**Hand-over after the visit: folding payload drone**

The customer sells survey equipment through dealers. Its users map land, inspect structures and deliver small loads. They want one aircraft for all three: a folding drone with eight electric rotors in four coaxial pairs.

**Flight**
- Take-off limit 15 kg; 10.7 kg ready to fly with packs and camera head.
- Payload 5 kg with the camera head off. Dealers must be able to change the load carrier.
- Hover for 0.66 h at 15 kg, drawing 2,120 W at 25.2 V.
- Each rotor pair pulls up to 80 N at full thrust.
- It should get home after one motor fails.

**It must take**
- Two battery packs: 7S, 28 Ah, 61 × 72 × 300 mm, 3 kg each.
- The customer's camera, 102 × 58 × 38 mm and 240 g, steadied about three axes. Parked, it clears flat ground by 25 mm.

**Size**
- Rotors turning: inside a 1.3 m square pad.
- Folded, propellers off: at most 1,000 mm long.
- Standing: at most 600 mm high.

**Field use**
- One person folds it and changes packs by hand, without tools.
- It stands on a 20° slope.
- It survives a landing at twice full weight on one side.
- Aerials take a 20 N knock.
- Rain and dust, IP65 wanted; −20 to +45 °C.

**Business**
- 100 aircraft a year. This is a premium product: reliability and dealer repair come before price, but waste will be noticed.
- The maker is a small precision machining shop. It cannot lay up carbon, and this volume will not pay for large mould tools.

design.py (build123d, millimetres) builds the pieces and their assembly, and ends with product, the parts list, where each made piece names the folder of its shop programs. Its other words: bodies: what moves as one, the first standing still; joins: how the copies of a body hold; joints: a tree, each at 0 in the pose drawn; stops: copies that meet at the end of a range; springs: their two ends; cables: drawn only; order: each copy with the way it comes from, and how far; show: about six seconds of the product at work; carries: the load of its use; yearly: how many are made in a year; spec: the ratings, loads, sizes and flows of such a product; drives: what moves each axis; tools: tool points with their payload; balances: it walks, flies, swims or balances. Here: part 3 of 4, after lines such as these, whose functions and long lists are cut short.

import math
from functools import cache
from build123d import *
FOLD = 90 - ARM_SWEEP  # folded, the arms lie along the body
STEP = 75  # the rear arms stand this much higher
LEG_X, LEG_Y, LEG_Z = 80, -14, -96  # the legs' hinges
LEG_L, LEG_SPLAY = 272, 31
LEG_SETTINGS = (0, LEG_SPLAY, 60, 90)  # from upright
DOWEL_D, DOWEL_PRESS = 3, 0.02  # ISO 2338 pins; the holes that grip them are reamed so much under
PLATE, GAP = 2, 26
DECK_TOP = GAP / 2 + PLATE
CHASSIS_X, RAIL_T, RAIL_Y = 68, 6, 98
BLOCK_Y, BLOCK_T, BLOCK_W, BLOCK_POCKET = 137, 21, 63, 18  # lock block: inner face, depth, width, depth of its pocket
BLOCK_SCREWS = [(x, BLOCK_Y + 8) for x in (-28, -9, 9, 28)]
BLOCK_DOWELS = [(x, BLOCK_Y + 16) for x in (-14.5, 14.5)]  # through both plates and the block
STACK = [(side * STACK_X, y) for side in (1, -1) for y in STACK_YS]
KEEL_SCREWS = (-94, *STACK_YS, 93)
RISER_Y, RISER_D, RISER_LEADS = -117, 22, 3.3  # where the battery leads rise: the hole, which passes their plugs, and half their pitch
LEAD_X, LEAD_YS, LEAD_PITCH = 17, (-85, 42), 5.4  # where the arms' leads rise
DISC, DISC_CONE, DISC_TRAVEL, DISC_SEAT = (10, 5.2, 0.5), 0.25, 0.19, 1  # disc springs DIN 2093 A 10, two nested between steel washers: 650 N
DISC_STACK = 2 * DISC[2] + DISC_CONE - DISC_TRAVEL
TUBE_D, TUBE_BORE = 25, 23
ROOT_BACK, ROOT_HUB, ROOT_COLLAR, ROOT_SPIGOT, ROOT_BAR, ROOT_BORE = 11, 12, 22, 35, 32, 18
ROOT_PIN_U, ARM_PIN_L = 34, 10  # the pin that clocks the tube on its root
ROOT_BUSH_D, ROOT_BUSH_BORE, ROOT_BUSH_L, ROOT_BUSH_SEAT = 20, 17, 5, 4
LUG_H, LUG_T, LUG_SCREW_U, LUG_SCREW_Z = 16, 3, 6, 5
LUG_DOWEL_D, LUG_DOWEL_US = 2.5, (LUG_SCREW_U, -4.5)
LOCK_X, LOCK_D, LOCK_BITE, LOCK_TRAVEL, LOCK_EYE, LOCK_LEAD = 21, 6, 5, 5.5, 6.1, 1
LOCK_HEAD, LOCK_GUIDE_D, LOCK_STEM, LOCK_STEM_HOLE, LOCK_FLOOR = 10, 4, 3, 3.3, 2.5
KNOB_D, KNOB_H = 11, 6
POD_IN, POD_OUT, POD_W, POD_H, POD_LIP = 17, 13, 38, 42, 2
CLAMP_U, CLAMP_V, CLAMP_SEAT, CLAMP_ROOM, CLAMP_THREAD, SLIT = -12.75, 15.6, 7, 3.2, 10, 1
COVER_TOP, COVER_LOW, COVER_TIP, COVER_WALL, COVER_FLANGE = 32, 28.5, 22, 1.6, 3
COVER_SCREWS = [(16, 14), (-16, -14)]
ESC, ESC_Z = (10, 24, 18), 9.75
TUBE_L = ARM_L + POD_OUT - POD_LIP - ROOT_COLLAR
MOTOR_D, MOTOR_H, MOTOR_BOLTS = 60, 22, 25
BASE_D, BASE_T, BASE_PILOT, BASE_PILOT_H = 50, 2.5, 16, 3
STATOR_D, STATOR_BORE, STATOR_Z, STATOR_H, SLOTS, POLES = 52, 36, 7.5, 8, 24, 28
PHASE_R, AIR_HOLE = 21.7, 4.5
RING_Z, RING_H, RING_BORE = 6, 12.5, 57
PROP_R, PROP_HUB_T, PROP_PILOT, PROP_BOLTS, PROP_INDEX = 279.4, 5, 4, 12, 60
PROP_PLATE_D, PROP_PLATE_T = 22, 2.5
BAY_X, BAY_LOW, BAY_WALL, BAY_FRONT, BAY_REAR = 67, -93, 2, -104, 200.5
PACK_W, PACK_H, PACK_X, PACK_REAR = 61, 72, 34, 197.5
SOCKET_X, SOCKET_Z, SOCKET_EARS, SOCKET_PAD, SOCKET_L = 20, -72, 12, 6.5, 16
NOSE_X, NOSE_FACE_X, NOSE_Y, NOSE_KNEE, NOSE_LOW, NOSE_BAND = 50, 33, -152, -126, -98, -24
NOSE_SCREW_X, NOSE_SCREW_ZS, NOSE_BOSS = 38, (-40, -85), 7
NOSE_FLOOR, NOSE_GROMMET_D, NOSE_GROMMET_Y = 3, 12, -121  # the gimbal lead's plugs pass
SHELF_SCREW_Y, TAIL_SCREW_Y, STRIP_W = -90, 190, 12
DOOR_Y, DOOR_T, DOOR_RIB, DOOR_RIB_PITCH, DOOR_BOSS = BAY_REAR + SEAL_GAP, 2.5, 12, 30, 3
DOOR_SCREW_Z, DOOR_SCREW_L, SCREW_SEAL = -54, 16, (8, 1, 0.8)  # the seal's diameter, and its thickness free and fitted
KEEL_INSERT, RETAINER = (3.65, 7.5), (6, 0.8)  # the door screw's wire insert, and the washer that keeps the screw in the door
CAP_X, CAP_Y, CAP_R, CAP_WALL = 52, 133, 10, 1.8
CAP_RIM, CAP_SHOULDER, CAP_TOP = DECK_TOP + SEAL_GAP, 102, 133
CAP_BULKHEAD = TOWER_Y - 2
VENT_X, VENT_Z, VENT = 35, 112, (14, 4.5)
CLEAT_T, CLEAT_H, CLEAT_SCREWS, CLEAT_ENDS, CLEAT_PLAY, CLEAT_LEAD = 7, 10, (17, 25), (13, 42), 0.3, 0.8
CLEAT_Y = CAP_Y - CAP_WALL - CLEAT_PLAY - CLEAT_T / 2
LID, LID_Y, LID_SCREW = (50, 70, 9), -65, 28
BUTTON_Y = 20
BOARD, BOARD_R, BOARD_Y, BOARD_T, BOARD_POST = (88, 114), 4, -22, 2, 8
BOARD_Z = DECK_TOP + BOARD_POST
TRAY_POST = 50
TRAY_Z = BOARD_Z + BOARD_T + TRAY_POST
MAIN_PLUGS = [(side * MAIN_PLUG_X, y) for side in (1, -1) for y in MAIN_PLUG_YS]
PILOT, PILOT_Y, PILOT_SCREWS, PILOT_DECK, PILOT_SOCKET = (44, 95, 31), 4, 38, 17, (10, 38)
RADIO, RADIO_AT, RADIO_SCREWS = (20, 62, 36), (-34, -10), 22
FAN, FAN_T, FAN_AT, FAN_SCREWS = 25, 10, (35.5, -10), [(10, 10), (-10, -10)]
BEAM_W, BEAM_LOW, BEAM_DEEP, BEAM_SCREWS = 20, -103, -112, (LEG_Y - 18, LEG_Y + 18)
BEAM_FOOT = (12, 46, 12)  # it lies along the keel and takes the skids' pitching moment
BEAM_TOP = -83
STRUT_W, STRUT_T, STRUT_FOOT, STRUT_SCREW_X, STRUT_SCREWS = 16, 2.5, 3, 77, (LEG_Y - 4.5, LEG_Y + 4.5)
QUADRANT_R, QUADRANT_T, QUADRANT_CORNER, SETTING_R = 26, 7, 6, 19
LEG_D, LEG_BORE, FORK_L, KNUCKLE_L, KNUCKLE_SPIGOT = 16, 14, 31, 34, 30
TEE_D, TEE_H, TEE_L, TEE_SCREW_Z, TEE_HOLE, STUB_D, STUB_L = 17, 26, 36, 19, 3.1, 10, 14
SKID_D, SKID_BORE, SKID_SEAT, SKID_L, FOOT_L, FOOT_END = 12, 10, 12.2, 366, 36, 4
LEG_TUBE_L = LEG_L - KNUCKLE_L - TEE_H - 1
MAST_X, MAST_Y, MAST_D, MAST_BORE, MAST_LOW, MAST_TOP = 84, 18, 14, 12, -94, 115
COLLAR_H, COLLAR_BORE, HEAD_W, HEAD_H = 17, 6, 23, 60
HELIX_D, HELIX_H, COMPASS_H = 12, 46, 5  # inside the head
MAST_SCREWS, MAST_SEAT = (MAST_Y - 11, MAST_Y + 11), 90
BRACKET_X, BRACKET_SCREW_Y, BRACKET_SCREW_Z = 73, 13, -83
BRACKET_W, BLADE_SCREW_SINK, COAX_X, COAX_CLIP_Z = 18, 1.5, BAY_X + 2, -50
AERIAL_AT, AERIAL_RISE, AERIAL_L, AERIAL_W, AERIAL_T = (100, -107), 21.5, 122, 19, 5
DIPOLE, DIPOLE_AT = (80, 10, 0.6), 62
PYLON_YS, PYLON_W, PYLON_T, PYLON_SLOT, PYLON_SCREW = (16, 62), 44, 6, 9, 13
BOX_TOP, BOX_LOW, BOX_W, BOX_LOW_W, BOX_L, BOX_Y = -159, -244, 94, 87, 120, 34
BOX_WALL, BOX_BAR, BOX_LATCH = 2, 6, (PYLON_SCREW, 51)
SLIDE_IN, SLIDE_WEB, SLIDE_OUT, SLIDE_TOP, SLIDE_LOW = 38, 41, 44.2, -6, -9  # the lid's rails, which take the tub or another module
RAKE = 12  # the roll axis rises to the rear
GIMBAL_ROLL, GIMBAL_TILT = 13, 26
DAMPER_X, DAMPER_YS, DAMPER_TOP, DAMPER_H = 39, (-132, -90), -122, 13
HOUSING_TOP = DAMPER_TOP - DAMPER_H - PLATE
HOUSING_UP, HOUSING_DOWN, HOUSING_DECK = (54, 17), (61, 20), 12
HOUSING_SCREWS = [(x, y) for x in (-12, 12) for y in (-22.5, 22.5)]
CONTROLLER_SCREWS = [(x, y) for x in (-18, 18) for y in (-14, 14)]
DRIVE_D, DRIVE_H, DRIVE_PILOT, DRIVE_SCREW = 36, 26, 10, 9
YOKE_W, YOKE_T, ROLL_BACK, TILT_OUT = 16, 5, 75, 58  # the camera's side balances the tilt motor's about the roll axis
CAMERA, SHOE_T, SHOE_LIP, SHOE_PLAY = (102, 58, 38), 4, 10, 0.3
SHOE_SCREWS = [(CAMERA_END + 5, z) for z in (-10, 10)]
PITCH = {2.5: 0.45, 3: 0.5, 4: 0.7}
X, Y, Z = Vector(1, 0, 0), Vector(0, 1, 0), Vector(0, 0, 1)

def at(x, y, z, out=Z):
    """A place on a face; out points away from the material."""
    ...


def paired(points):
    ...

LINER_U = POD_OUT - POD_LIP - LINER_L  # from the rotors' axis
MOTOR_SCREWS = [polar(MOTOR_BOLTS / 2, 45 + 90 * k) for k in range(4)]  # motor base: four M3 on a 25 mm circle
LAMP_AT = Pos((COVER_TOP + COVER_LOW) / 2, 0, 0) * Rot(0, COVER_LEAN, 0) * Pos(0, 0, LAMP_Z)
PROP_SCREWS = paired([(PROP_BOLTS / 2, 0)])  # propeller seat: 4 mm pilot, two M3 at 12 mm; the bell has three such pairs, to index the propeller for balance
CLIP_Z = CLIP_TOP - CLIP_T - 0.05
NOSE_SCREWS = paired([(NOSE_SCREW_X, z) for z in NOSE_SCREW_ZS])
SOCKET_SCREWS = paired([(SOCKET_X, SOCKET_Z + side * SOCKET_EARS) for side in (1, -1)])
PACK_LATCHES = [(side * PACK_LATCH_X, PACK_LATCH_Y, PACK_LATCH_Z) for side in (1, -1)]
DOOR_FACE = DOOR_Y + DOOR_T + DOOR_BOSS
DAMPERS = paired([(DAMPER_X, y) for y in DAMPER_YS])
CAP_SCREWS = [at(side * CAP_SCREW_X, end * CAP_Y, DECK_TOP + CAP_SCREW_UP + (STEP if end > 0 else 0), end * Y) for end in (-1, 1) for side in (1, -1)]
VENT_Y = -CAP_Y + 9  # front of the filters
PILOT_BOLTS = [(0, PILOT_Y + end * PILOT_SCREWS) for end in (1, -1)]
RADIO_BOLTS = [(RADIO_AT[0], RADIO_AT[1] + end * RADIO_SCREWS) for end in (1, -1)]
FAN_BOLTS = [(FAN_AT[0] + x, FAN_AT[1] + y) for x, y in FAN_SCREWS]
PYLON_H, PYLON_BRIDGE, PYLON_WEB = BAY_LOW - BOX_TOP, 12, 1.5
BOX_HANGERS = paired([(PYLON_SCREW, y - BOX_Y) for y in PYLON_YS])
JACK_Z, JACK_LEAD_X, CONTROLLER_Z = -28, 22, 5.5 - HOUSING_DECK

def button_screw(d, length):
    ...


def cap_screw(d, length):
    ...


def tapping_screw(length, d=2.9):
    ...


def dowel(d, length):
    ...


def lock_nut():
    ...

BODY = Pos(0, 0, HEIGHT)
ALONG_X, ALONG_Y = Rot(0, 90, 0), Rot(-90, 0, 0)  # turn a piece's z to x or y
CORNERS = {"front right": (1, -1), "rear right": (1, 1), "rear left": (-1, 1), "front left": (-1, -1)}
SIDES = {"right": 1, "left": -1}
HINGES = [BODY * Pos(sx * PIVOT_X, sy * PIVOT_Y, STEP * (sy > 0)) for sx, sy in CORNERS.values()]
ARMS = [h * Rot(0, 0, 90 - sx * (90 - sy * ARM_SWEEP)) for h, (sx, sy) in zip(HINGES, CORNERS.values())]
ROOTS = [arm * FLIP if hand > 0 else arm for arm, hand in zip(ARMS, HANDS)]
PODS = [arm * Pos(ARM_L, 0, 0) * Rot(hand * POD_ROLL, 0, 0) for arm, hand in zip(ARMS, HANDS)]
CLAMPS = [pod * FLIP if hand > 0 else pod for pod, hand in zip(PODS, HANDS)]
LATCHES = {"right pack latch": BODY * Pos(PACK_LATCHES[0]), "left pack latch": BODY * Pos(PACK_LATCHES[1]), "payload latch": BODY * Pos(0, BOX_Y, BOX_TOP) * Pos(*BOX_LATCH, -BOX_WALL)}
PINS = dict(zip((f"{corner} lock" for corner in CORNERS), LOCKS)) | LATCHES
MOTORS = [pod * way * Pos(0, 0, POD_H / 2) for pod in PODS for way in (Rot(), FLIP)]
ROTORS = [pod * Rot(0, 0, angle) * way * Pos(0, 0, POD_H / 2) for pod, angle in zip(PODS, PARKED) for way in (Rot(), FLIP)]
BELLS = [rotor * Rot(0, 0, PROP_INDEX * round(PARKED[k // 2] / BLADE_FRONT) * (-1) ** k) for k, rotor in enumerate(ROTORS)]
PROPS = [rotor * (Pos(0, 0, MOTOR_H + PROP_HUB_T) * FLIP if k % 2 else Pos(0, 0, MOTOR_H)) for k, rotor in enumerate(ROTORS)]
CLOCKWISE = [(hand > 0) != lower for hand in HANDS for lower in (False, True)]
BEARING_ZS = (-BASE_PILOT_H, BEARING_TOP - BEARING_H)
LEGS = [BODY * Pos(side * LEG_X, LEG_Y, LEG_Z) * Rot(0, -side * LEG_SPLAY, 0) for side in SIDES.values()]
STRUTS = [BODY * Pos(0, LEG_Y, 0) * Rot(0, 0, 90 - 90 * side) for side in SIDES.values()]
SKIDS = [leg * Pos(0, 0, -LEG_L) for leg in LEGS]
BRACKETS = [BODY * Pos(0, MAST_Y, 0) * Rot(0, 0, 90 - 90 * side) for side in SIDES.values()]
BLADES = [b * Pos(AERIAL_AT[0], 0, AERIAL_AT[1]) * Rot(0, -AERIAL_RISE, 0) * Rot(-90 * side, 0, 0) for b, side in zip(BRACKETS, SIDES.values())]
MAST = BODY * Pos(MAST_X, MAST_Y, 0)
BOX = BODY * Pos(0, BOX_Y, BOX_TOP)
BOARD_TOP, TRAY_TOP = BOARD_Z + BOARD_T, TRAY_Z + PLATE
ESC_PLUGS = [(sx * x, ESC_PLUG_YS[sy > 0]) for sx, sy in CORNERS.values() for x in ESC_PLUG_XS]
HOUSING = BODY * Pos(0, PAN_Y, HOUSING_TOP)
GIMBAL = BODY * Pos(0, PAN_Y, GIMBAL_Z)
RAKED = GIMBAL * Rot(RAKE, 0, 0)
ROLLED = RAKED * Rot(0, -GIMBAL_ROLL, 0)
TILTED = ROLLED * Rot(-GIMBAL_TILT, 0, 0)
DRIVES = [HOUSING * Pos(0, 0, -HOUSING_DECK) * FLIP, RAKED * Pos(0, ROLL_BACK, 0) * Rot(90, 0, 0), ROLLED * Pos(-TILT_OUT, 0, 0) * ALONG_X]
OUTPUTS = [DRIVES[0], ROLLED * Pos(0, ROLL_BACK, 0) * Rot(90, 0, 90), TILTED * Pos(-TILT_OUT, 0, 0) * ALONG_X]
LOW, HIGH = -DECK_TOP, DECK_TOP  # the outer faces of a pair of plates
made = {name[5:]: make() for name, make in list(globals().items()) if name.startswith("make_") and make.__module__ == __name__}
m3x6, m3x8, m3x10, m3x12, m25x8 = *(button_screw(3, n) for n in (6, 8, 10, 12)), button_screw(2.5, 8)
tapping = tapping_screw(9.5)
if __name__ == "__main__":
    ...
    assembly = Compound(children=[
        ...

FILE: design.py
        *[BODY * at(0, y, -GAP / 2) * m3x10 for y in KEEL_SCREWS],  # Keel screw
        BODY * at(0, TAIL_SCREW_Y, BAY_LOW, -Z) * m3x8,  # Tail screw-1
        *[BODY * place * made["lock_block"] for place in (Pos(0, -BLOCK_Y, 0) * Rot(0, 0, 180), Pos(0, BLOCK_Y, STEP))],  # Lock block
        *[BODY * at(x, end * y, STEP * (end > 0) + side * HIGH, side * Z) * m3x8 for end in (-1, 1) for side in (1, -1) for x, y in BLOCK_SCREWS],  # Block screw
        *[BODY * Pos(x, end * y, STEP * (end > 0) + LOW) * dowel(DOWEL_D, HIGH - LOW) for end in (-1, 1) for x, y in BLOCK_DOWELS],  # Block dowel
        *[lock * made["lock_pin"] for lock in PINS.values()],  # Lock pin
        *[lock * Pos(0, 0, LOCK_HEAD - LOCK_BITE) * made["lock_spring"] for lock in PINS.values()],  # Lock spring
        *[lock * Pos(0, 0, BLOCK_T) * made["lock_knob"] for lock in PINS.values()],  # Lock knob
        *[hinge * Pos(0, 0, LOW) * made["arm_pivot"] for hinge in HINGES],  # Arm pivot
        *[hinge * Pos(0, 0, HIGH + 2 * DISC_SEAT + DISC_STACK) * lock_nut() for hinge in HINGES],  # Arm nut
        *[hinge * Pos(0, 0, HIGH + z) * made["spring_seat"] for hinge in HINGES for z in (0, DISC_SEAT + DISC_STACK)],  # Spring seat
        *[hinge * Pos(0, 0, HIGH + DISC_SEAT + k * DISC[2]) * made["disc_spring"] for hinge in HINGES for k in (0, 1)],  # Disc spring
        *[hinge * Pos(0, 0, z) * made["hinge_washer"] for hinge in HINGES for z in (-GAP / 2, TUBE_D / 2)],  # Hinge washer
        *[root * Location(Plane.YZ) * made["arm_root"] for root in ROOTS],  # Arm root
        *[arm * Pos(ROOT_BUSH_SEAT - ROOT_BACK - ROOT_BUSH_L, 0, 0) * ALONG_X * made["root_bush"] for arm in ARMS],  # Root bush
        *[root * made["lock_lug"] for root in ROOTS],  # Lock lug
        *[root * at(u, -TUBE_D / 2 - LUG_T, 0, Y) * dowel(LUG_DOWEL_D, 2 * LUG_T) for root in ROOTS for u in LUG_DOWEL_US],  # Lug dowel
        *[root * at(LUG_SCREW_U, -TUBE_D / 2 - LUG_T, side * LUG_SCREW_Z, -Y) * m25x8 for root in ROOTS for side in (1, -1)],  # Lug screw
        *[arm * Pos(ROOT_COLLAR, 0, 0) * ALONG_X * made["arm_tube"] for arm in ARMS],  # Arm tube
        *[clamp * Pos(LINER_U, 0, 0) * ALONG_X * made["tube_liner"] for clamp in CLAMPS],  # Tube liner
        *[arm * at(ROOT_PIN_U, 0, TUBE_D / 2, -Z) * dowel(DOWEL_D, ARM_PIN_L) for arm in ARMS],  # Root pin
        *[clamp * at(CLAMP_U, -POD_W / 2, 0, Y) * dowel(DOWEL_D, ARM_PIN_L) for clamp in CLAMPS],  # Pod pin
        *[clamp * made["pod"] for clamp in CLAMPS],  # Pod
        *[clamp * Pos(CLAMP_U, CLAMP_V, CLAMP_SEAT) * cap_screw(3, 16) for clamp in CLAMPS],  # Clamp screw
        *[motor * Pos(POD_OUT, 0, ESC_Z - POD_H / 2) * made["speed_controller"] for motor in MOTORS],  # Speed controller
        *[pod * made["pod_cover"] for pod in PODS],  # Pod cover
        *[pod * LAMP_AT * made["lamp"] for pod in PODS],  # Lamp
        *[pod * at(POD_OUT + COVER_FLANGE, y, z, X) * cap_screw(2.5, 8) for pod in PODS for y, z in COVER_SCREWS],  # Cover screw
        *[motor * made["motor_base"] for motor in MOTORS],  # Motor base
        *[motor * Pos(PHASE_R, 0, 0) * made["phase_plug"] for motor in MOTORS],  # Phase plug
        *[motor * Pos(x, y, BASE_T) * cap_screw(3, 8) for motor in MOTORS for x, y in MOTOR_SCREWS],  # Motor screw
        *[motor * Pos(0, 0, STATOR_Z) * made["stator"] for motor in MOTORS],  # Stator
        *[motor * Pos(0, 0, STATOR_Z) * made["winding"] for motor in MOTORS],  # Winding
        *[motor * Pos(0, 0, z) * made["bearing_outer"] for motor in MOTORS for z in BEARING_ZS],  # Bearing outer ring
        *[motor * Pos(0, 0, z) * made["bearing_inner"] for motor in MOTORS for z in BEARING_ZS],  # Bearing inner ring
        *[bell * made["motor_bell"] for bell in BELLS],  # Motor bell
        *[rotor * Pos(0, 0, RING_Z) * made["magnet_ring"] for rotor in ROTORS],  # Magnet ring
        *[rotor * made["motor_shaft"] for rotor in ROTORS],  # Motor shaft
        *[motor * Pos(0, 0, CLIP_Z) * made["clip"] for motor in MOTORS],  # Shaft clip
        *[motor * at(0, 0, -BASE_PILOT_H, -Z) * made["wave_washer"] for motor in MOTORS],  # Wave washer
        *[prop * made["propeller_cw"] for prop, cw in zip(PROPS, CLOCKWISE) if cw],  # Propeller CW
        *[prop * made["propeller_ccw"] for prop, cw in zip(PROPS, CLOCKWISE) if not cw],  # Propeller CCW
        *[rotor * Pos(0, 0, MOTOR_H + PROP_HUB_T) * made["prop_plate"] for rotor in ROTORS],  # Prop plate
        *[rotor * Pos(x, y, MOTOR_H + PROP_HUB_T + PROP_PLATE_T) * m3x12 for rotor in ROTORS for x, y in PROP_SCREWS],  # Prop screw
        BODY * made["battery_bay"],  # Battery bay-1
        *[BODY * Pos(place) * made["latch_guide"] for place in PACK_LATCHES],  # Latch guide
        BODY * Pos(0, 0, BAY_LOW) * made["floor_strip"],  # Floor strip-1
        BODY * made["right_battery"],  # Right battery-1
        BODY * made["left_battery"],  # Left battery-1
        *[BODY * Pos(side * SOCKET_X, BAY_FRONT - SOCKET_PAD, SOCKET_Z) * Rot(90, 0, 0) * made["battery_socket"] for side in (1, -1)],  # Battery socket
        *[BODY * at(x, BAY_FRONT - SOCKET_PAD - 3, z, -Y) * tapping for x, z in SOCKET_SCREWS],  # Socket screw
        BODY * made["bay_door"],  # Bay door-1
        *[BODY * Pos(side * PACK_X, DOOR_Y, DOOR_SCREW_Z) * Rot(90, 0, 0) * made["door_pad"] for side in (1, -1)],  # Door pad
        BODY * Pos(0, DOOR_Y, 0) * Rot(90, 0, 0) * made["door_gasket"],  # Door gasket-1
        BODY * at(0, DOOR_FACE, DOOR_SCREW_Z, Y) * made["screw_seal"],  # Screw seal-1
        BODY * at(0, DOOR_FACE + SCREW_SEAL[2], DOOR_SCREW_Z, Y) * made["thumb_screw"],  # Door screw-1
        BODY * at(0, BAY_REAR + 0.4, DOOR_SCREW_Z, Y) * made["screw_retainer"],  # Screw retainer-1
        BODY * made["nose"],  # Nose-1
        BODY * Pos(0, NOSE_GROMMET_Y, NOSE_LOW) * made["nose_grommet"],  # Nose grommet-1
        *[BODY * at(x, BAY_FRONT - NOSE_BOSS - 3, z, -Y) * tapping for x, z in NOSE_SCREWS],  # Nose screw
        BODY * at(0, SHELF_SCREW_Y, NOSE_LOW + 1, -Z) * m3x12,  # Shelf screw-1
        BODY * made["cap"],  # Cap-1
        BODY * Pos(0, 0, DECK_TOP) * made["cap_gasket"],  # Cap gasket-1
        *[BODY * Pos(0, end * CLEAT_Y, DECK_TOP + STEP * (end > 0)) * Rot(0, 0, turned) * made["cap_cleat"] for end in (-1, 1) for turned in (0, 180)],  # Cap cleat
        *[BODY * at(x, y, GAP / 2 + STEP * (end > 0), -Z) * m3x8 for end in (-1, 1) for x, y in paired([(x, end * CLEAT_Y) for x in CLEAT_SCREWS])],  # Cleat screw
        *[BODY * place * m3x8 for place in CAP_SCREWS],  # Cap screw
        *[BODY * Pos(side * VENT_X, VENT_Y, VENT_Z) * ALONG_Y * made["vent_filter"] for side in (1, -1)],  # Vent filter
        BODY * Pos(0, CAP_BULKHEAD, VENT_Z) * ALONG_Y * made["tail_filter"],  # Tail filter-1
        BODY * Pos(0, LID_Y, CAP_TOP) * made["receiver_lid"],  # Receiver lid-1
        BODY * Pos(0, LID_Y, CAP_TOP) * made["lid_gasket"],  # Lid gasket-1
        BODY * Pos(0, LID_Y, CAP_TOP) * made["receiver"],  # Receiver-1
        *[BODY * at(0, LID_Y + end * LID_SCREW, CAP_TOP - CAP_WALL, -Z) * tapping_screw(8) for end in (1, -1)],  # Lid screw
        BODY * Pos(0, BUTTON_Y, CAP_TOP) * made["arming_button"],  # Arming button-1
        BODY * Pos(0, BUTTON_Y, CAP_TOP - CAP_WALL) * made["button_nut"],  # Button nut-1
        *[BODY * Pos(x, y, GAP / 2) * made["deck_grommet"] for x, y in paired([(LEAD_X, y) for y in LEAD_YS])],  # Deck grommet
        *[BODY * Pos(0, RISER_Y, z) * made["riser_grommet"] for z in (LOW, GAP / 2)],  # Riser grommet
        *[BODY * Pos(x, y, DECK_TOP) * made["board_post"] for x, y in STACK],  # Board post
        BODY * Pos(0, BOARD_Y, BOARD_Z) * made["power_board"],  # Power board-1
        *[BODY * Pos(x, y, BOARD_TOP) * made["main_plug"] for x, y in MAIN_PLUGS],  # Main plug
        *[BODY * Pos(x, y, BOARD_TOP) * made["esc_plug"] for x, y in ESC_PLUGS],  # Arm plug
        *[BODY * Pos(x, y, BOARD_TOP) * made["tray_post"] for x, y in STACK],  # Tray post
        BODY * Pos(0, 0, TRAY_Z) * made["avionics_tray"],  # Avionics tray-1
        *[BODY * Pos(x, y, TRAY_TOP) * m3x8 for x, y in STACK],  # Tray screw
        BODY * Pos(0, PILOT_Y, TRAY_TOP) * made["autopilot"],  # Autopilot-1
        BODY * Pos(*RADIO_AT, TRAY_TOP) * made["radio"],  # Radio-1
        *[BODY * at(x, y, TRAY_Z, -Z) * m3x8 for x, y in PILOT_BOLTS + RADIO_BOLTS],  # Avionics screw
        BODY * Pos(*FAN_AT, TRAY_TOP) * made["fan"],  # Fan-1
        *[BODY * Pos(x, y, TRAY_TOP + FAN_T) * cap_screw(2.5, 16) for x, y in FAN_BOLTS],  # Fan screw
        *[BODY * at(x, y, TRAY_Z, -Z) * made["fan_nut"] for x, y in FAN_BOLTS],  # Fan nut
        BODY * Pos(0, LEG_Y, 0) * made["leg_beam"],  # Leg beam-1
        *[BODY * at(0, y, BAY_LOW - BEAM_FOOT[2], -Z) * cap_screw(3, 20) for y in BEAM_SCREWS],  # Beam screw
        *[strut * made["leg_strut"] for strut in STRUTS],  # Leg strut
        *[strut * place * m3x8 for strut in STRUTS for place in (*(at(CHASSIS_X + STRUT_T, y - LEG_Y, 0, X) for y in STRUT_SCREWS), at(STRUT_SCREW_X, 0, BEAM_TOP + STRUT_FOOT))],  # Strut screw
        *[leg * made["leg_knuckle"] for leg in LEGS],  # Leg knuckle
        *[leg * Pos(0, -BEAM_W / 2, 0) * ALONG_Y * made["leg_pivot"] for leg in LEGS],  # Leg pivot
        *[leg * Pos(0, BEAM_W / 2, 0) * ALONG_Y * lock_nut() for leg in LEGS],  # Leg nut
        *[leg * at(0, -BEAM_W / 2, -SETTING_R, -Y) * made["leg_pin"] for leg in LEGS],  # Leg pin
        *[skid * Pos(0, 0, TEE_H + 1) * made["leg_tube"] for skid in SKIDS],  # Leg tube
        *[skid * Pos(0, 0, TEE_H) * made["leg_plug"] for skid in SKIDS],  # Leg plug
        *[skid * made["skid_tee"] for skid in SKIDS],  # Skid tee
        *[skid * at(0, -TEE_D / 2, TEE_SCREW_Z, -Y) * button_screw(3, 16) for skid in SKIDS],  # Tee screw
        *[skid * Pos(0, -SKID_L / 2, 0) * ALONG_Y * made["skid_tube"] for skid in SKIDS],  # Skid tube
        *[skid * at(0, end * SKID_L / 2, 0, end * Y) * made["foot"] for skid in SKIDS for end in (-1, 1)],  # Foot
        *[bracket * made["aerial_bracket"] for bracket in BRACKETS],  # Aerial bracket
        *[bracket * at(BRACKET_X + 3, side * BRACKET_SCREW_Y, BRACKET_SCREW_Z, X) * tapping for bracket in BRACKETS for side in (1, -1)],  # Bracket screw
        *[blade * made["aerial_blade"] for blade in BLADES],  # Aerial blade
        *[blade * Pos(DIPOLE_AT, 0, AERIAL_T / 2 - DIPOLE[2]) * made["dipole"] for blade in BLADES],  # Dipole

        *[bracket * at(AERIAL_AT[0], BLADE_SCREW_SINK - BRACKET_W / 2, AERIAL_AT[1], -Y) * tapping_screw(16) for bracket in BRACKETS],  # Blade screw
        MAST * Pos(0, 0, MAST_LOW) * made["mast_tube"],  # Mast tube-1
        MAST * made["mast_clamp"],  # Mast clamp-1
        *[BODY * at(MAST_SEAT - 2, y, 0, X) * cap_screw(3, 25) for y in MAST_SCREWS],  # Mast screw
        MAST * Pos(0, 0, MAST_TOP) * made["mast_collar"],  # Mast collar-1
        MAST * Pos(0, 0, MAST_TOP + COLLAR_H) * made["mast_head"],  # Mast head-1
        MAST * Pos(0, 0, MAST_TOP + COLLAR_H + 6 + COMPASS_H) * made["helical_aerial"],  # Helical aerial-1
        MAST * Pos(0, 0, MAST_TOP + COLLAR_H + 6) * made["compass"],  # Compass-1
        *[BODY * Pos(0, y, BAY_LOW) * made["pylon"] for y in PYLON_YS],  # Pylon
        *[BODY * at(0, y, BAY_LOW - PYLON_BRIDGE, -Z) * cap_screw(3, 20) for y in PYLON_YS],  # Pylon screw
        BOX * made["payload_lid"],  # Payload lid-1
        *[BOX * at(x, y, -BOX_BAR, -Z) * m3x12 for x, y in BOX_HANGERS],  # Hanger screw
        BOX * made["payload_tub"],  # Payload tub-1
        *[BODY * at(x, y, DAMPER_TOP, -Z) * made["insert"] for x, y in DAMPERS],  # Damper insert
        *[BODY * Pos(x, y, DAMPER_TOP) * made["damper"] for x, y in DAMPERS],  # Damper
        *[BODY * at(x, y, HOUSING_TOP, -Z) * m3x6 for x, y in DAMPERS],  # Damper screw
        HOUSING * made["gimbal_plate"],  # Gimbal plate-1
        HOUSING * made["gimbal_housing"],  # Gimbal housing-1
        *[HOUSING * Pos(x, y, PLATE) * tapping for x, y in HOUSING_SCREWS],  # Housing screw
        HOUSING * Pos(0, 0, CONTROLLER_Z) * made["gimbal_controller"],  # Gimbal controller-1
        *[HOUSING * Pos(x, y, CONTROLLER_Z + 1.6) * tapping_screw(6.5, 2.2) for x, y in CONTROLLER_SCREWS],  # Controller screw
        HOUSING * Pos(HOUSING_DOWN[0] / 2, 0, JACK_Z) * made["gimbal_socket"],  # Gimbal socket-1
        HOUSING * Pos(HOUSING_DOWN[0] / 2 + 1, 0, JACK_Z) * ALONG_X * made["gimbal_plug"],  # Gimbal plug-1
        *[drive * made["gimbal_stator"] for drive in DRIVES],  # Gimbal stator
        *[output * made["gimbal_rotor"] for output in OUTPUTS],  # Gimbal rotor
        *[DRIVES[0] * at(0, side * DRIVE_SCREW, -3, -Z) * m3x8 for side in (1, -1)],  # Pan motor screw
        *[place * m3x10 for side in (1, -1) for place in (OUTPUTS[0] * at(0, side * DRIVE_SCREW, DRIVE_H + YOKE_T), DRIVES[1] * at(0, side * DRIVE_SCREW, -YOKE_T, -Z))],  # Pan arm screw
        *[place * m3x10 for side in (1, -1) for place in (OUTPUTS[1] * at(0, side * DRIVE_SCREW, DRIVE_H + YOKE_T), DRIVES[2] * at(0, side * DRIVE_SCREW, -YOKE_T, -Z))],  # Roll arm screw
        *[OUTPUTS[2] * at(0, side * DRIVE_SCREW, DRIVE_H + SHOE_T - 2) * m3x8 for side in (1, -1)],  # Shoe screw
        *[TILTED * at(x, CAMERA[1] / 2 + 2, z, Y) * m3x6 for x, z in SHOE_SCREWS],  # Camera screw
        GIMBAL * made["pan_arm"],  # Pan arm-1
        ROLLED * made["roll_arm"],  # Roll arm-1
        *[mouth * made["lead_bush"] for k in (0, 1) for mouth in (OUTPUTS[k] * Pos(0, 0, DRIVE_H + YOKE_T), DRIVES[k + 1] * at(0, 0, -YOKE_T, -Z))],  # Lead bush
        TILTED * made["camera_shoe"],  # Camera shoe-1
        TILTED * made["camera"],  # Camera-1
    ])


# ---------------------------------------------------------------- product
def names(piece, count, group=0):
    """The copies of a piece, in groups of count."""
    return [f"{piece}-{group * count + k + 1}" for k in range(count)]


def one(piece, k=0):
    return f"{piece}-{k + 1}"


def point(place, x=0, y=0, z=0):
    return [round(v, 3) for v in (place * Pos(x, y, z)).position]


def way(place, x=0, y=0, z=0):
    return [round(v, 6) for v in ((place * Pos(x, y, z)).position - place.position).normalized()]


def piece(name, material, finish, **more):
    return {name: {"folder": name.lower().replace(" ", "_"), "material": material, "finish": finish, **more}}


def unit(name, sold_as, material, finish, grams, **more):
    return {name: {"bought": sold_as, "material": material, "finish": finish, "grams": grams, **more}}


def standard(sold_as, *pieces, finish="stainless steel"):
    return {name: {"bought": sold_as, "finish": finish} for name in pieces}


def thread(male, d, start, end, pitch=None):
    return {"male": male, "d": d, "pitch": pitch or PITCH[d], "from": list(start), "to": list(end)}


def carbon(name, d, inner, length, more=""):
    grams = round(1.55e-3 * math.pi / 4 * (d**2 - inner**2) * length, 1)
    return unit(name, f"roll-wrapped carbon fibre tube {d} x {inner}, {length} long{more}", "carbon fibre", "#2b2b2a plastic", grams)


def post(name, length, grams):
    depth = 7 if length > 10 else 6
    return unit(name, f"male-female hexagon standoff M3 x {length} + 6, aluminium", "aluminium", "aluminium", grams,
                threads=[thread(True, 3, (0, 0, 0), (0, 0, -6)), thread(False, 3, (0, 0, length), (0, 0, length - depth))])


AL, STRONG_AL, NYLON = "aluminium 6061-T6", "aluminium 7075-T6", "PA12"
BLACK, GREY, DARK, WHITE = "black anodised", "#3c3d3c plastic", "#2a2b2a plastic", "#f4f4f2 paint"
STATOR_SET, DRIVE_UNIT = "wound stator 5208, 24 slots, 260 KV, 25 V 750 W", "gimbal motor 3510 with magnetic encoder, hollow shaft, 12 V 6 W"
BUTTON = "sealed power and arming switch M12 x 0.75 with its ring nut, momentary, IP65, 2 A"
JACK = "keyed panel socket with its cable plug, 8 poles, 2 A"
PACK = "lithium-ion battery pack 7S 25.2 V 28 Ah, 150 A, with protection board, switched output, fuse and thermistor"

PIECES = {
    **{k: v for name in ("Lower deck", "Upper deck", "Rear cheek", "Floor strip", "Arm root", "Lock block", "Lock lug", "Leg beam", "Leg strut", "Leg knuckle",
        "Leg plug") for k, v in piece(name, STRONG_AL, BLACK).items()},
    **{k: v for name in ("Side frame", "Tower block", "Keel", "Pod", "Motor base", "Motor bell", "Prop plate", "Cap cleat", "Skid tee", "Mast clamp",
                         "Mast collar", "Pylon", "Gimbal plate", "Pan arm", "Roll arm", "Camera shoe", "Deck spacer") for k, v in piece(name, AL, BLACK).items()},
    **{k: v for name in ("Pod cover", "Battery bay", "Latch guide", "Bay door", "Nose", "Receiver lid", "Aerial bracket", "Mast head", "Gimbal housing") for k, v in piece(name, NYLON, GREY).items()},
    **{k: v for name in ("Cap", "Payload lid", "Payload tub") for k, v in piece(name, NYLON, WHITE).items()},
    **{k: v for name in ("Arm pivot", "Leg pivot", "Lock pin", "Motor shaft") for k, v in piece(name, "stainless steel 420", "stainless steel").items()},
    **{k: v for name in ("Door pad", "Vent filter", "Tail filter", "Cap gasket", "Lid gasket", "Door gasket") for k, v in piece(name, "foam", "black foam").items()},
    **piece("Lock knob", AL, "#d3e070 paint"), **piece("Tube liner", AL, BLACK), **piece("Lock spring", "stainless steel 304", "stainless steel"),
    **{k: v for name in ("Hinge washer", "Lead bush", "Root bush") for k, v in piece(name, "acetal (POM)", "black plastic").items()},
    **piece("Foot", "rubber EPDM", "black rubber"), **piece("Screw seal", "rubber EPDM", "black rubber"), **piece("Power board", "FR4", "green"),
    **piece("Avionics tray", "phenolic laminate", DARK), **piece("Aerial blade", "phenolic laminate", "#2c3433 plastic"),
    **carbon("Arm tube", TUBE_D, TUBE_BORE, TUBE_L, ", drilled for its pins"), **carbon("Leg tube", LEG_D, LEG_BORE, LEG_TUBE_L),
    **carbon("Skid tube", SKID_D, SKID_BORE, SKID_L), **carbon("Mast tube", MAST_D, MAST_BORE, MAST_TOP - MAST_LOW),
    **unit("Propeller CW", "carbon propeller 22 x 7.2, clockwise", "carbon fibre", "#333236 plastic", 36),
    **unit("Propeller CCW", "carbon propeller 22 x 7.2, anticlockwise", "carbon fibre", "#333236 plastic", 36),
    **unit("Stator", STATOR_SET, "electrical steel", "steel", 31), **unit("Winding", STATOR_SET, "copper", "copper", 30),
    **unit("Magnet ring", "outrunner rotor ring 60 x 12.5 with 28 magnets", "steel", "#3d403c paint", 43),
    **unit("Speed controller", "brushless speed controller 40 A, 8S, with current limit, motor socket and a 5 V supply, potted", "epoxy", "black plastic", 12),
    **unit("Phase plug", "three-pole motor plug, 2.5 mm contacts, 40 A", "PA6", "black plastic", 1.5),
    **unit("Wave washer", "bearing wave spring washer 6.1 x 8.2 x 0.15, 0.8 free, 10 N at 0.4", "stainless spring steel 301", "stainless steel", 0.03, flexible=True),
    **unit("Disc spring", "disc spring DIN 2093 A, 10 x 5.2 x 0.5, 325 N", "stainless spring steel 301", "stainless steel", 0.22, flexible=True),
    **unit("Lamp", "LED navigation lamp 5 V 0.5 W", "PC", "white plastic", 1),
    **unit("Right battery", PACK + ", right hand", "ABS", DARK, 3000), **unit("Left battery", PACK + ", left hand", "ABS", DARK, 3000),
    **unit("Battery socket", "self-aligning battery panel socket, two 7 mm pins and three signal contacts, 150 A, 250 A for a minute", "PA6", "black plastic", 19),
    **unit("Main plug", "single-pole board socket with its plug, 7 mm contact, 150 A, 250 A for a minute", "PA6", "red plastic", 11),
    **unit("Arm plug", "XT30 (2+2) board socket with its plug, 30 A", "PA6", "yellow plastic", 3),
    **unit("Autopilot", "autopilot module on its carrier, three inertial units and two barometers, 5 V 4 W", "aluminium", "orange paint", 73,
           threads=[thread(False, 3, (0, end * PILOT_SCREWS, 0), (0, end * PILOT_SCREWS, 7)) for end in (1, -1)]),
    **unit("Radio", "video and telemetry radio module 2.4 GHz, 12 V 6 W", "aluminium", BLACK, 68,
           threads=[thread(False, 3, (0, end * RADIO_SCREWS, 0), (0, end * RADIO_SCREWS, 7)) for end in (1, -1)]),
    **unit("Receiver", "GNSS receiver module, CAN, 5 V 0.5 W", "FR4", "green", 18),
    **unit("Compass", "three-axis compass module 12 x 5, CAN, 5 V 0.1 W, potted", "epoxy", "black plastic", 1),
    **unit("Helical aerial", "helical GNSS aerial 12 x 46, with its coaxial lead", "PC", "copper", 7), **unit("Dipole", "film dipole aerial 2.4 GHz", "PET", "black plastic", 1),
    **unit("Fan", "axial fan 25 x 25 x 10, 5 V 0.5 W", "PBT", "black plastic", 7),
    **unit("Arming button", BUTTON, "stainless steel 304", "stainless steel", 5.8, threads=[thread(True, 12, (0, 0, 0), (0, 0, -12), 0.75)]),
    **unit("Button nut", BUTTON, "brass", "nickel", 1.1, threads=[thread(False, 12, (0, 0, 0), (0, 0, -3), 0.75)]),
    **unit("Deck grommet", "split rubber membrane grommet for a 20 mm hole, 2 mm panel", "rubber", "black rubber", 1.2),
    **unit("Riser grommet", "split rubber membrane grommet for a 22 mm hole, 2 mm panel", "rubber", "black rubber", 1.3),
    **unit("Nose grommet", "split push-in rubber grommet for a 12 mm hole, 2 mm panel, 3.5 mm cable", "rubber", "black rubber", 1),
    **post("Board post", BOARD_POST, 0.6), **post("Tray post", TRAY_POST, 3.5),
    **unit("Door screw", "knurled thumb screw M3 x 16, with collar, head 12 x 7.5", "stainless steel 303", "stainless steel", 4.1,
           threads=[thread(True, 3, (0, 0, 0), (0, 0, -DOOR_SCREW_L))]),
    **unit("Screw retainer", "push-on retaining washer for M3, nylon", "PA6", "white plastic", 0.02),
    **unit("Keel insert", "wire thread insert M3 x 7.5, screw-locking, stainless", "stainless steel 304", "stainless steel", 0.15,
           threads=[thread(True, KEEL_INSERT[0], (0, 0, 0), (0, 0, KEEL_INSERT[1]), PITCH[3]), thread(False, 3, (0, 0, 0), (0, 0, KEEL_INSERT[1]))]),
    **unit("Leg pin", "ball lock pin 5 x 20, stainless with a round black handle, 10 kN double shear", "stainless steel 304", BLACK, 8),
    **unit("Damper", "silicone vibration damper 13 x 13, M3 stud and M3 hole", "silicone", "#e6e6de rubber", 3,
           threads=[thread(True, 3, (0, 0, 0), (0, 0, 5)), thread(False, 3, (0, 0, -DAMPER_H), (0, 0, 5 - DAMPER_H))]),
    **unit("Gimbal stator", DRIVE_UNIT, "aluminium", BLACK, 36, threads=[thread(False, 3, (0, side * DRIVE_SCREW, 0), (0, side * DRIVE_SCREW, 6.5)) for side in (1, -1)]),
    **unit("Gimbal rotor", DRIVE_UNIT, "aluminium", "#55524f paint", 34,
           threads=[thread(False, 3, (0, side * DRIVE_SCREW, DRIVE_H), (0, side * DRIVE_SCREW, DRIVE_H - 6.5)) for side in (1, -1)]),
    **unit("Gimbal controller", "three-axis gimbal controller board, 12 V 1.5 A", "FR4", "green", 10),
    **unit("Gimbal socket", JACK, "PA6", "black plastic", 2), **unit("Gimbal plug", JACK, "PA6", "black plastic", 1.5),
    **unit("Camera", "mapping camera 102 x 58 x 38, Ethernet video, 12 V 4 W", "aluminium", "#565556 paint", 240,
           threads=[thread(False, 3, (x, CAMERA[1] / 2, z), (x, CAMERA[1] / 2 - 6, z)) for x, z in SHOE_SCREWS]),
    # Socket head screws are A4-80. Every metric thread without a lock nut or a locking insert takes threadlocker, which the joins leave out
    **standard("BEARING 686", "Bearing outer ring", "Bearing inner ring"), **standard("DIN6799 4", "Shaft clip"),
    **standard("ISO10511 M4", "Arm nut", "Leg nut"), **standard("INSERT M3x4", "Damper insert", finish="brass"),
    **standard("ISO2338 3x30", "Block dowel"), **standard("ISO2338 3x10", "Root pin", "Pod pin"), **standard("ISO2338 2.5x6", "Lug dowel"), **standard("ISO7089 M5", "Spring seat"),
    **standard("ISO7380 M2.5x8", "Lug screw"), **standard("ISO7380 M3x6", "Damper screw", "Camera screw"),
    **standard("ISO7380 M3x8", "Lower deck screw", "Upper deck screw", "Tail screw", "Block screw", "Cleat screw", "Cap screw", "Tray screw", "Avionics screw",
               "Pan motor screw", "Shoe screw", "Strut screw"),
    **standard("ISO7380 M3x10", "Keel screw", "Pan arm screw", "Roll arm screw"),
    **standard("ISO7380 M3x12", "Prop screw", "Shelf screw", "Hanger screw"), **standard("ISO7380 M3x16", "Tee screw"),
    **standard("ISO4762 M2.5x8", "Cover screw"), **standard("ISO4762 M2.5x16", "Fan screw"), **standard("ISO4032 M2.5", "Fan nut"), **standard("ISO4762 M3x8", "Motor screw"),
    **standard("ISO4762 M3x16", "Clamp screw"), **standard("ISO4762 M3x20", "Pylon screw", "Beam screw"), **standard("ISO4762 M3x25", "Mast screw"),
    **standard("ISO4762 M3x35", "Tower screw"), **standard("TAPPING 2.9x8", "Lid screw"), **standard("TAPPING 2.2x6.5", "Controller screw"),
    **standard("TAPPING 2.9x16", "Blade screw"),
    **standard("TAPPING 2.9x9.5", "Socket screw", "Bracket screw", "Nose screw", "Housing screw"),
}
PIECES["Lock pin"]["threads"] = [thread(True, 3, (0, 0, BLOCK_T + KNOB_H), (0, 0, BLOCK_T - 0.5))]
PIECES["Lock knob"]["threads"] = [thread(False, 3, (0, 0, 0), (0, 0, KNOB_H))]

bodies, joints, joins, stops, drives, order, cables = {"frame": []}, [], [], [], [], [], []


def put(copies, direction=None, travel=30):
    step = {"put": [copies] if isinstance(copies, str) else copies}
    return step | {"from": list(direction), "travel": travel} if direction else step


def group(name, *steps):
    return {"group": name, "steps": list(steps)}


# Sprung pins lock the four arms open, and latch each pack and the payload tub.
for k, ((lock, place), guide) in enumerate(zip(PINS.items(), [*(one("Lock block", sy > 0) for _, sy in CORNERS.values()), *names("Latch guide", 2), "Payload lid-1"])):
    bodies[lock] = [one("Lock pin", k), one("Lock knob", k)]
    joints.append({"name": lock, "type": "slide", "on": "frame", "moves": lock, "at": point(place), "axis": way(place, z=1), "range": [0, LOCK_TRAVEL]})
    stops += [{"joint": lock, "at": 0, "between": [one("Lock knob", k), guide]}, {"joint": lock, "at": LOCK_TRAVEL, "between": [one("Lock pin", k), guide]}]

# Arms. The disc springs press the hinge washers onto each root with 650 N: 1.8 N m of friction, 6 N at the pod, against the 1.5 N m
# of a folded arm's weight when the aircraft is carried on its side. The pivot's lock nut is set to that force.
# The speed controllers are bedded on the pod in thermal adhesive.
for k, (corner, (sx, sy)) in enumerate(CORNERS.items()):
    arm, root, block = f"{corner} arm", one("Arm root", k), one("Lock block", sy > 0)
    bodies[arm] = [*(one(n, k) for n in ("Arm root", "Root bush", "Root pin", "Lock lug", "Arm tube", "Tube liner", "Pod", "Pod pin", "Clamp screw", "Pod cover", "Lamp")),
                   *(c for n, count in (("Lug screw", 2), ("Lug dowel", 2), ("Speed controller", 2), ("Cover screw", 2), ("Motor base", 2), ("Phase plug", 2), ("Motor screw", 8),
                                        ("Stator", 2), ("Winding", 2), ("Bearing outer ring", 4)) for c in names(n, count, k))]
    joints.append({"name": f"{corner} fold", "type": "hinge", "on": "frame", "moves": arm, "at": point(HINGES[k]), "axis": [0, 0, sx * sy], "range": [0, FOLD],
                   "after": {f"{corner} lock": LOCK_TRAVEL}, "holds_by": [one("Hinge washer", 2 * k + 1), root]})
    stops += [{"joint": f"{corner} fold", "at": 0, "between": [one("Lock lug", k), block]}, {"joint": f"{corner} fold", "at": FOLD, "between": [one("Arm tube", k), block]}]
    joins += [[root, one("Arm tube", k), "glue"], [one("Tube liner", k), one("Arm tube", k), "glue"], [one("Pod", k), one("Arm tube", k), "clamp"],
              *([part, root, "press"] for part in (one("Root bush", k), one("Root pin", k), *names("Lug dowel", 2, k))), [one("Pod pin", k), one("Pod", k), "press"],
              [one("Root bush", k), root, "snap"], [one("Block dowel", k), one("Lock block", k // 2), "press"],
              [one("Lamp", k), one("Pod cover", k), "glue"], *([esc, one("Pod", k), "glue"] for esc in names("Speed controller", 2, k))]

# The payload tub comes off backward once its latch is lifted. Bulkier loads take its place on the rails, or bolt to the pylons.
bodies["payload"] = ["Payload tub-1"]
joints.append({"name": "payload", "type": "slide", "on": "frame", "moves": "payload", "at": point(BOX, z=SLIDE_TOP), "axis": [0, 1, 0], "range": [0, BOX_L], "comes_out": True,
               "after": {"payload latch": LOCK_TRAVEL}, "holds_by": [one("Lock pin", len(PINS) - 1), "Payload tub-1"]})
stops.append({"joint": "payload", "at": 0, "between": ["Payload tub-1", "Payload lid-1"]})

# Rotors, 260 KV: with the aircraft at 15 kg, each hovers at 3,500 rpm and 0.6 N m. At 750 W, or 30 A from the bus, it gives 1.2 N m
# at 4,900 rpm, and the eight lift 1.9 times the weight. The controllers' ceiling is 5,500 rpm.
ROTOR_NAMES = [f"{corner} {level} rotor" for corner in CORNERS for level in ("upper", "lower")]
PROP_NAMES = [one("Propeller CW" if cw else "Propeller CCW", CLOCKWISE[:k].count(cw)) for k, cw in enumerate(CLOCKWISE)]
for k, rotor in enumerate(ROTOR_NAMES):
    inner, base = names("Bearing inner ring", 2, k), one("Motor base", k)
    bodies[rotor] = [*(one(n, k) for n in ("Motor bell", "Magnet ring", "Motor shaft", "Wave washer", "Shaft clip", "Prop plate")), *inner, *names("Prop screw", 2, k), PROP_NAMES[k]]
    joints.append({"name": rotor, "type": "hinge", "on": f"{list(CORNERS)[k // 2]} arm", "moves": rotor, "at": point(MOTORS[k], z=STATOR_Z),
                   "axis": way(PODS[k // 2], z=-1 if CLOCKWISE[k] else 1)})
    drives.append({"joint": rotor, "by": [one("Stator", k), one("Magnet ring", k)], "rated": 0.7, "peak": 1.2, "speed": 33000})
    joins += [[one("Stator", k), base, "glue"], [one("Magnet ring", k), one("Motor bell", k), "glue"], [one("Motor shaft", k), one("Motor bell", k), "press"],
              [one("Shaft clip", k), one("Motor shaft", k), "snap"],
              *([ring, base, how] for ring in names("Bearing outer ring", 2, k) for how in ("press", "glue")),  # retaining compound holds them when the base is hot
              [one("Phase plug", k), base, "glue"],
              [inner[1], one("Motor shaft", k), "glue"]]  # retaining compound on the locating bearing; the other one floats under the wave washer

# Legs. Each pin is kept in by its own sprung balls, which are not drawn
for k, (hand, side) in enumerate(SIDES.items()):
    leg, pin = f"{hand} leg", f"{hand} leg pin"
    bodies[leg] = [*(one(n, k) for n in ("Leg knuckle", "Leg pivot", "Leg nut", "Leg tube", "Leg plug", "Skid tee", "Tee screw", "Skid tube")), *names("Foot", 2, k)]
    bodies[pin] = [one("Leg pin", k)]
    reach = [LEG_SETTINGS[0] - LEG_SPLAY, LEG_SETTINGS[-1] - LEG_SPLAY]
    joints += [{"name": leg, "type": "hinge", "on": "frame", "moves": leg, "at": point(LEGS[k]), "axis": [0, -side, 0], "range": reach, "lifted": True,
                "after": {pin: BEAM_W + 1}, "holds_by": [one("Leg pin", k), "Leg beam-1"]},
               {"name": pin, "type": "slide", "on": leg, "moves": pin, "at": point(LEGS[k], z=-SETTING_R), "axis": [0, -1, 0], "range": [0, 27], "comes_out": True}]
    stops += [{"joint": leg, "at": end, "between": [one("Leg knuckle", k), "Leg beam-1"]} for end in reach]
    joins += [[one("Leg knuckle", k), one("Leg tube", k), "glue"], [one("Leg plug", k), one("Leg tube", k), "glue"], [one("Skid tube", k), one("Skid tee", k), "glue"],
              [one("Leg plug", k), one("Skid tee", k), "glue"],
              *([foot, one("Skid tube", k), "press"] for foot in names("Foot", 2, k)), [one("Dipole", k), one("Aerial blade", k), "glue"],
              [one("Door pad", k), "Bay door-1", "glue"], [one("Vent filter", k), "Cap-1", "glue"]]

# Gimbal
bodies["pan"] = ["Gimbal rotor-1", "Pan arm-1", "Gimbal stator-2", *names("Pan arm screw", 4), *names("Lead bush", 2)]
bodies["roll"] = ["Gimbal rotor-2", "Roll arm-1", "Gimbal stator-3", *names("Roll arm screw", 4), *names("Lead bush", 2, 1)]
bodies["tilt"] = ["Gimbal rotor-3", "Camera shoe-1", "Camera-1", *names("Shoe screw", 2), *names("Camera screw", 2)]
for k, (name, on, axis, reach) in enumerate((("pan", "frame", [0, 0, 1], [-150, 150]), ("roll", "pan", way(RAKED, y=1), [GIMBAL_ROLL - 85, GIMBAL_ROLL + 85]),
                                             ("tilt", "roll", way(ROLLED, x=-1), [RAKE - GIMBAL_TILT, RAKE - GIMBAL_TILT + 180]))):
    joints.append({"name": name, "type": "hinge", "on": on, "moves": name, "at": point(DRIVES[k], z=12), "axis": axis, "range": reach})
    drives.append({"joint": name, "by": [one("Gimbal stator", k), one("Gimbal rotor", k)], "rated": 0.1, "peak": 0.18, "speed": 120})

joins += [["Cap gasket-1", "Upper deck-1", "glue"], ["Receiver-1", "Cap-1", "glue"], ["Mast tube-1", "Mast clamp-1", "clamp"], ["Mast collar-1", "Mast tube-1", "glue"],
          ["Mast head-1", "Mast collar-1", "glue"], ["Compass-1", "Mast collar-1", "glue"], ["Helical aerial-1", "Compass-1", "glue"], ["Floor strip-1", "Battery bay-1", "glue"],
          ["Gimbal socket-1", "Gimbal housing-1", "glue"], ["Door gasket-1", "Bay door-1", "glue"], ["Lid gasket-1", "Cap-1", "glue"],
          ["Tail filter-1", "Cap-1", "glue"], *([guide, "Battery bay-1", "glue"] for guide in names("Latch guide", 2)), ["Screw retainer-1", "Door screw-1", "press"],
          *([socket, "Battery bay-1", "glue"] for socket in names("Battery socket", 2)),  # screwed, on a bed of sealant
          *([insert, "Nose-1", "press"] for insert in names("Damper insert", 4)),  # knurled, and pressed in hot
          *([bush, arm, "press"] for k, arm in enumerate(("Pan arm-1", "Roll arm-1")) for bush in names("Lead bush", 2, k)),
          *([plug, "Power board-1", "solder"] for plug in names("Main plug", 4) + names("Arm plug", 8)),
          ["Nose grommet-1", "Nose-1", "snap"], ["Riser grommet-1", "Lower deck-1", "snap"], *([g, "Upper deck-1", "snap"] for g in ["Riser grommet-2", *names("Deck grommet", 4)])]

# ---- Order of assembly
ABOVE, BELOW, FRONT, REAR, RIGHT = (0, 0, 1), (0, 0, -1), (0, -1, 0), (0, 1, 0), (1, 0, 0)
for k, corner in enumerate(CORNERS):
    out, flank = way(ARMS[k], x=1), way(ROOTS[k], y=-1)
    order += [group(f"{corner} cover", put(one("Pod cover", k)), put(one("Lamp", k), way(PODS[k] * LAMP_AT, x=-1))),
              group(f"{corner} arm", put(one("Arm root", k)), put(one("Root bush", k), way(ARMS[k], x=-1), 10), put(names("Lug dowel", 2, k), flank, 10), put(one("Lock lug", k), flank),
                    put(names("Lug screw", 2, k), flank), put(one("Arm tube", k), out, 45), put(one("Root pin", k), ABOVE, 15), put(one("Tube liner", k), out, 35),
                    put(one("Pod", k), out, 35), put(one("Pod pin", k), way(CLAMPS[k], y=-1), 15), put(one("Clamp screw", k), way(CLAMPS[k], z=1)),
                    put(names("Speed controller", 2, k), out), put(f"@{corner} cover", out), put(names("Cover screw", 2, k), out))]
for end, (name, inward, outward, ks) in enumerate((("front", REAR, FRONT, (0, 3)), ("rear", FRONT, REAR, (1, 2)))):
    order.append(group(f"{name} locks", put(one("Lock block", end)), put([one("Lock spring", k) for k in ks], inward),
                       put([one("Lock pin", k) for k in ks], inward, 35), put([one("Lock knob", k) for k in ks], outward, 10)))


def hinge_steps(end, ks, plate):
    """Two arms between their plates, then the pivots and the lock block."""
    return [put([one("Hinge washer", 2 * k) for k in ks], ABOVE), *(put(f"@{list(CORNERS)[k]} arm", ABOVE, 40) for k in ks),
            put([one("Hinge washer", 2 * k + 1) for k in ks], ABOVE), put(plate, ABOVE, 15), put([one("Arm pivot", k) for k in ks], BELOW, 40),
            put([one("Spring seat", 2 * k) for k in ks], ABOVE, 10), *(put([one("Disc spring", 2 * k + n) for k in ks], ABOVE, 10) for n in (0, 1)),
            put([one("Spring seat", 2 * k + 1) for k in ks], ABOVE, 10),
            put([one("Arm nut", k) for k in ks], ABOVE, 10), put(f"@{('front', 'rear')[end]} locks", (FRONT, REAR)[end]), put(names("Block dowel", 2, end), ABOVE, 35),
            put(names("Block screw", 4, 2 * end), ABOVE, 12), put(names("Block screw", 4, 2 * end + 1), BELOW, 12)]


def lifted(*ks):
    """Those latches, raised while their load slides in."""
    return {"aside": {one(part, k): [0, 0, LOCK_TRAVEL] for k in ks for part in ("Lock pin", "Lock knob")}}


PACK_PINS, TUB_PIN = (4, 5), 6
order += [
    *(group(latch, put(guide), put(one("Lock spring", k), BELOW), put(one("Lock pin", k), BELOW, 35), put(one("Lock knob", k), ABOVE, 10))
      for latch, guide, k in zip(LATCHES, [*names("Latch guide", 2), "Payload lid-1"], (*PACK_PINS, TUB_PIN))),
    group("bay", put("Battery bay-1"), *(put(f"@{hand} pack latch", ABOVE, 15) for hand in SIDES), put("Keel-1", REAR, 310), put("Keel insert-1", REAR, 10),
          put(["Floor strip-1", "Tail screw-1"], BELOW), put(names("Battery socket", 2), FRONT), put(names("Socket screw", 4), FRONT)),
    group("upper deck", put("Upper deck-1"), put(["Riser grommet-2", *names("Deck grommet", 4)], ABOVE, 10), put(names("Cap cleat", 2), ABOVE),
          put(names("Cleat screw", 4), BELOW), put("Cap gasket-1", ABOVE)),
    group("upper cheek", put("Rear cheek-2"), put(names("Cap cleat", 2, 1), ABOVE), put(names("Cleat screw", 4, 1), BELOW)),
    group("tower", put("Rear cheek-1"), put(names("Tower block", 2), ABOVE), *hinge_steps(1, (1, 2), "@upper cheek")),
    group("board", put("Power board-1"), put(names("Main plug", 4) + names("Arm plug", 8), ABOVE)),
    group("tray", put("Avionics tray-1"), put(["Autopilot-1", "Radio-1", "Fan-1"], ABOVE), put(names("Avionics screw", 4), BELOW), put(names("Fan screw", 2), ABOVE),
          put(names("Fan nut", 2), BELOW)),
    group("cap", put("Cap-1"), put(names("Vent filter", 2), FRONT, 15), put("Tail filter-1", BELOW, 40), put(["Receiver-1", "Arming button-1"], ABOVE), put("Button nut-1", BELOW, 25),
          put("Lid gasket-1", ABOVE), put("Receiver lid-1", ABOVE), put(names("Lid screw", 2), BELOW, 12)),
    group("nose", put("Nose-1"), put("Nose grommet-1", BELOW, 10), put(names("Damper insert", 4), BELOW), put(names("Damper", 4), BELOW)),
    group("door", put("Bay door-1"), put(["Door gasket-1", *names("Door pad", 2)], FRONT), put("Screw seal-1", REAR), put("Door screw-1", REAR), put("Screw retainer-1", FRONT)),
    group("mast", put("Mast tube-1"), put("Mast collar-1", ABOVE), put("Compass-1", ABOVE), put("Helical aerial-1", ABOVE), put("Mast head-1", ABOVE, 65)),
    group("pan arm", put("Pan arm-1"), put("Lead bush-1", BELOW), put("Lead bush-2", way(RAKED, y=1))),
    group("roll arm", put("Roll arm-1"), put("Lead bush-3", way(RAKED, y=-1)), put("Lead bush-4", way(ROLLED, x=-1))),
    group("roll", put(["Gimbal stator-3", "Gimbal rotor-3"]), put("Camera shoe-1", way(ROLLED, x=1)), put(names("Shoe screw", 2), way(ROLLED, x=1))),
    group("yoke", put(["Gimbal stator-2", "Gimbal rotor-2"]), put("@roll arm", way(RAKED, y=-1)), put(["Roll arm screw-1", "Roll arm screw-3"], way(RAKED, y=-1)),
          put("@roll", way(ROLLED, x=1)), put(["Roll arm screw-2", "Roll arm screw-4"], way(ROLLED, x=-1)), put("Camera-1", way(ROLLED, x=1)),
          put(names("Camera screw", 2), way(TILTED, y=1), 8)),
    group("gimbal head", put("Gimbal housing-1"), put(["Gimbal stator-1", "Gimbal rotor-1"], BELOW), put(names("Pan motor screw", 2), ABOVE), put(["Gimbal socket-1", "Gimbal plug-1"], RIGHT),
          put("Gimbal controller-1", ABOVE), put(names("Controller screw", 4), ABOVE), put("Gimbal plate-1", ABOVE), put(names("Housing screw", 4), ABOVE),
          put("@pan arm", BELOW), put(["Pan arm screw-1", "Pan arm screw-3"], BELOW)),
    put("Lower deck-1"), put(names("Side frame", 2) + names("Deck spacer", 4), ABOVE), put(names("Lower deck screw", 14), BELOW), put("Riser grommet-1", ABOVE, 10),
    put("@bay", BELOW), put(names("Keel screw", 4), ABOVE), *hinge_steps(0, (0, 3), "@upper deck"), put(names("Upper deck screw", 6), ABOVE),
    put("@tower", ABOVE), put(names("Tower screw", 4), ABOVE, 40), put(names("Board post", 4), ABOVE), put("@board", ABOVE), put(names("Tray post", 4), ABOVE),
    put("@tray", ABOVE), put(names("Tray screw", 4), ABOVE), put("@nose", FRONT, 60), put(names("Nose screw", 4), FRONT, 45), put("Shelf screw-1", BELOW),
    put("Leg beam-1", BELOW), put(names("Beam screw", 2), BELOW),
]
for k, (hand, side) in enumerate(SIDES.items()):
    up, down = way(LEGS[k], z=1), way(LEGS[k], z=-1)
    *upper, lower = names("Strut screw", 3, k)
    order += [put(one("Leg strut", k), (side, 0, 0)), put(upper, (side, 0, 0)), put(lower, ABOVE, 12),
              group(f"{hand} leg", put(one("Skid tube", k)), put(one("Skid tee", k), REAR, 210), put(one("Foot", 2 * k), FRONT, 40), put(one("Foot", 2 * k + 1), REAR, 40),
                    put(one("Leg plug", k), up), put(one("Tee screw", k), FRONT, 20), put(one("Leg tube", k), up), put(one("Leg knuckle", k), up, 40)),
              put(f"@{hand} leg", down, 45), put([one("Leg pivot", k), one("Leg pin", k)], FRONT), put(one("Leg nut", k), REAR, 12),
              group(f"{hand} aerial", put(one("Aerial bracket", k)), put(one("Aerial blade", k), way(BLADES[k], x=1)), put(one("Blade screw", k), (0, -side, 0), 18),
                    put(one("Dipole", k), REAR)),
              put(f"@{hand} aerial", (side, 0, 0)), put(names("Bracket screw", 2, k), (side, 0, 0))]
order += [
    put("Mast clamp-1", RIGHT), put("@mast", ABOVE, 110), put(names("Mast screw", 2), RIGHT), put("@gimbal head", BELOW), put(names("Damper screw", 4), BELOW),
    put("@yoke", way(RAKED, y=-1)), put(["Pan arm screw-2", "Pan arm screw-4"], way(RAKED, y=1)), put(names("Pylon", 2), BELOW), put(names("Pylon screw", 2), BELOW, 60),
    put("@payload latch", BELOW), put(names("Hanger screw", 4), BELOW), put("Payload tub-1", REAR, BOX_L + 5) | lifted(TUB_PIN),
    put("@cap", ABOVE, 130), put(names("Cap screw", 2), FRONT), put(names("Cap screw", 2, 1), REAR),
]
# Each motor is closed and run on the bench. It then plugs into its speed controller, and is screwed on through the bell's windows.
for k, rotor in enumerate(ROTOR_NAMES):
    out, inward = way(MOTORS[k], z=1), way(MOTORS[k], z=-1)
    low, high = ([one(f"Bearing {ring} ring", 2 * k + n) for ring in ("outer", "inner")] for n in (0, 1))
    order += [group(f"{rotor} bell", put(one("Motor bell", k)), put(one("Motor shaft", k), out), put(one("Magnet ring", k), inward)),
              group(f"{rotor} motor", put(one("Motor base", k)), put(low, inward), put(high, out), put(one("Phase plug", k), inward), put([one("Stator", k), one("Winding", k)], out),
                    put(f"@{rotor} bell", out), put(one("Wave washer", k), inward), put(one("Shaft clip", k), way(MOTORS[k], y=-1))),
              put(f"@{rotor} motor", out), put(names("Motor screw", 4, k), out), put(PROP_NAMES[k], out), put(one("Prop plate", k), out), put(names("Prop screw", 2, k), out)]
order += [put(["Right battery-1", "Left battery-1"], REAR, 330) | lifted(*PACK_PINS), put("@door", REAR)]


def cable(d, finish, *runs):
    """Each run is a body, a place on it and corners in that place; the cable rounds them with 3.3 diameters."""
    corners = [(body, Vector(point(place, *p))) for body, place, *ps in runs for p in ps]
    legs = [(b - a).normalized() for (_, a), (_, b) in zip(corners, corners[1:])]
    through = [(*corners[0], legs[0])]
    for (body, p), u, v in zip(corners[1:], legs, legs[1:]):
        half, r = math.radians(u.get_angle(v)) / 2, 3.3 * d
        if half > 0.2:
            cut, middle = r * math.tan(half), p + (v - u).normalized() * r * (1 / math.cos(half) - 1)
            through += [(body, p - u * cut, u), (body, middle, (u + v).normalized()), (body, p + v * cut, v)]
        else:
            through.append((body, p, (u + v).normalized()))
    through.append((*corners[-1], legs[-1]))
    cables.append({"d": d, "finish": f"{finish} rubber", "through": [[body, [round(c, 2) for c in p], [round(c, 3) for c in u]] for body, p, u in through]})


# Rails
#   Bus, 25.2 V (29.4 V full), 84 A at full load, 240 A briefly: two packs in parallel, each with its fuse, by a 150 A socket, 8 AWG leads and two 150 A plugs to the power board.
#   5 V A and B, 2 A each: two converters on the board feed the autopilot's two inlets; A also feeds the fan.
#   12 V, 2 A each, fused: one converter for the radio, one for gimbal and camera.
# Loads and inputs
#   8 motors, 30 A peak: each plugs into a 40 A speed controller in the pod; its arm lead (2 x 16 AWG in PTFE, throttle and its return) comes from an XT30 (2+2) on the board.
#   4 lamps: from the 5 V outlet of each pod's lower speed controller.
#   Autopilot: one 18-core lead to the board (both 5 V rails, 8 throttles, bus volts, the gimbal's serial line, the packs' CAN pair, the key line).
#   Receiver, and the compass in the mast's head: a 5 V pair and a CAN pair each from the autopilot; coaxial lead from the mast's aerial.
#   Radio: 12 V lead, data lead, the camera's Ethernet, a coaxial lead to each dipole.
#   Packs: a signal lead from each socket to the board (key line, and a CAN pair for current, cell volts and temperature).
#   Arming button: the key line runs over the board straight to both packs. Held for 2 s it switches their outputs, and with them all drives, on or off,
#   whatever the autopilot does; a short press arms or disarms. Disarmed, the autopilot takes the throttle from all eight controllers.
#   With the link lost in flight, it flies home and lands before it disarms.
#   Gimbal: one 8-core lead (12 V pair, serial pair, two Ethernet pairs) to its plug and controller, which drives the three motors and reads their encoders.
#   Under the cap the Ethernet pairs branch off to the radio. The camera's micro-coaxial lead brings it 12 V, trigger and Ethernet through the hollow shafts.
# The arms' leads stand in a loop that gives 18 mm as they fold; those to the cap have 130 mm to spare, so that it lifts clear of their plugs.
# Every plug passes its hole before the split grommet goes in, so the loom is built and tested on the bench.
ARM_LOOP, CAP_LOOP = TRAY_Z - 5, -106
OVER_BOARD, UNDER_ROOF, BEHIND_TRAY = BOARD_TOP + 36, CAP_TOP - 16, LEAD_YS[1] + 4.5
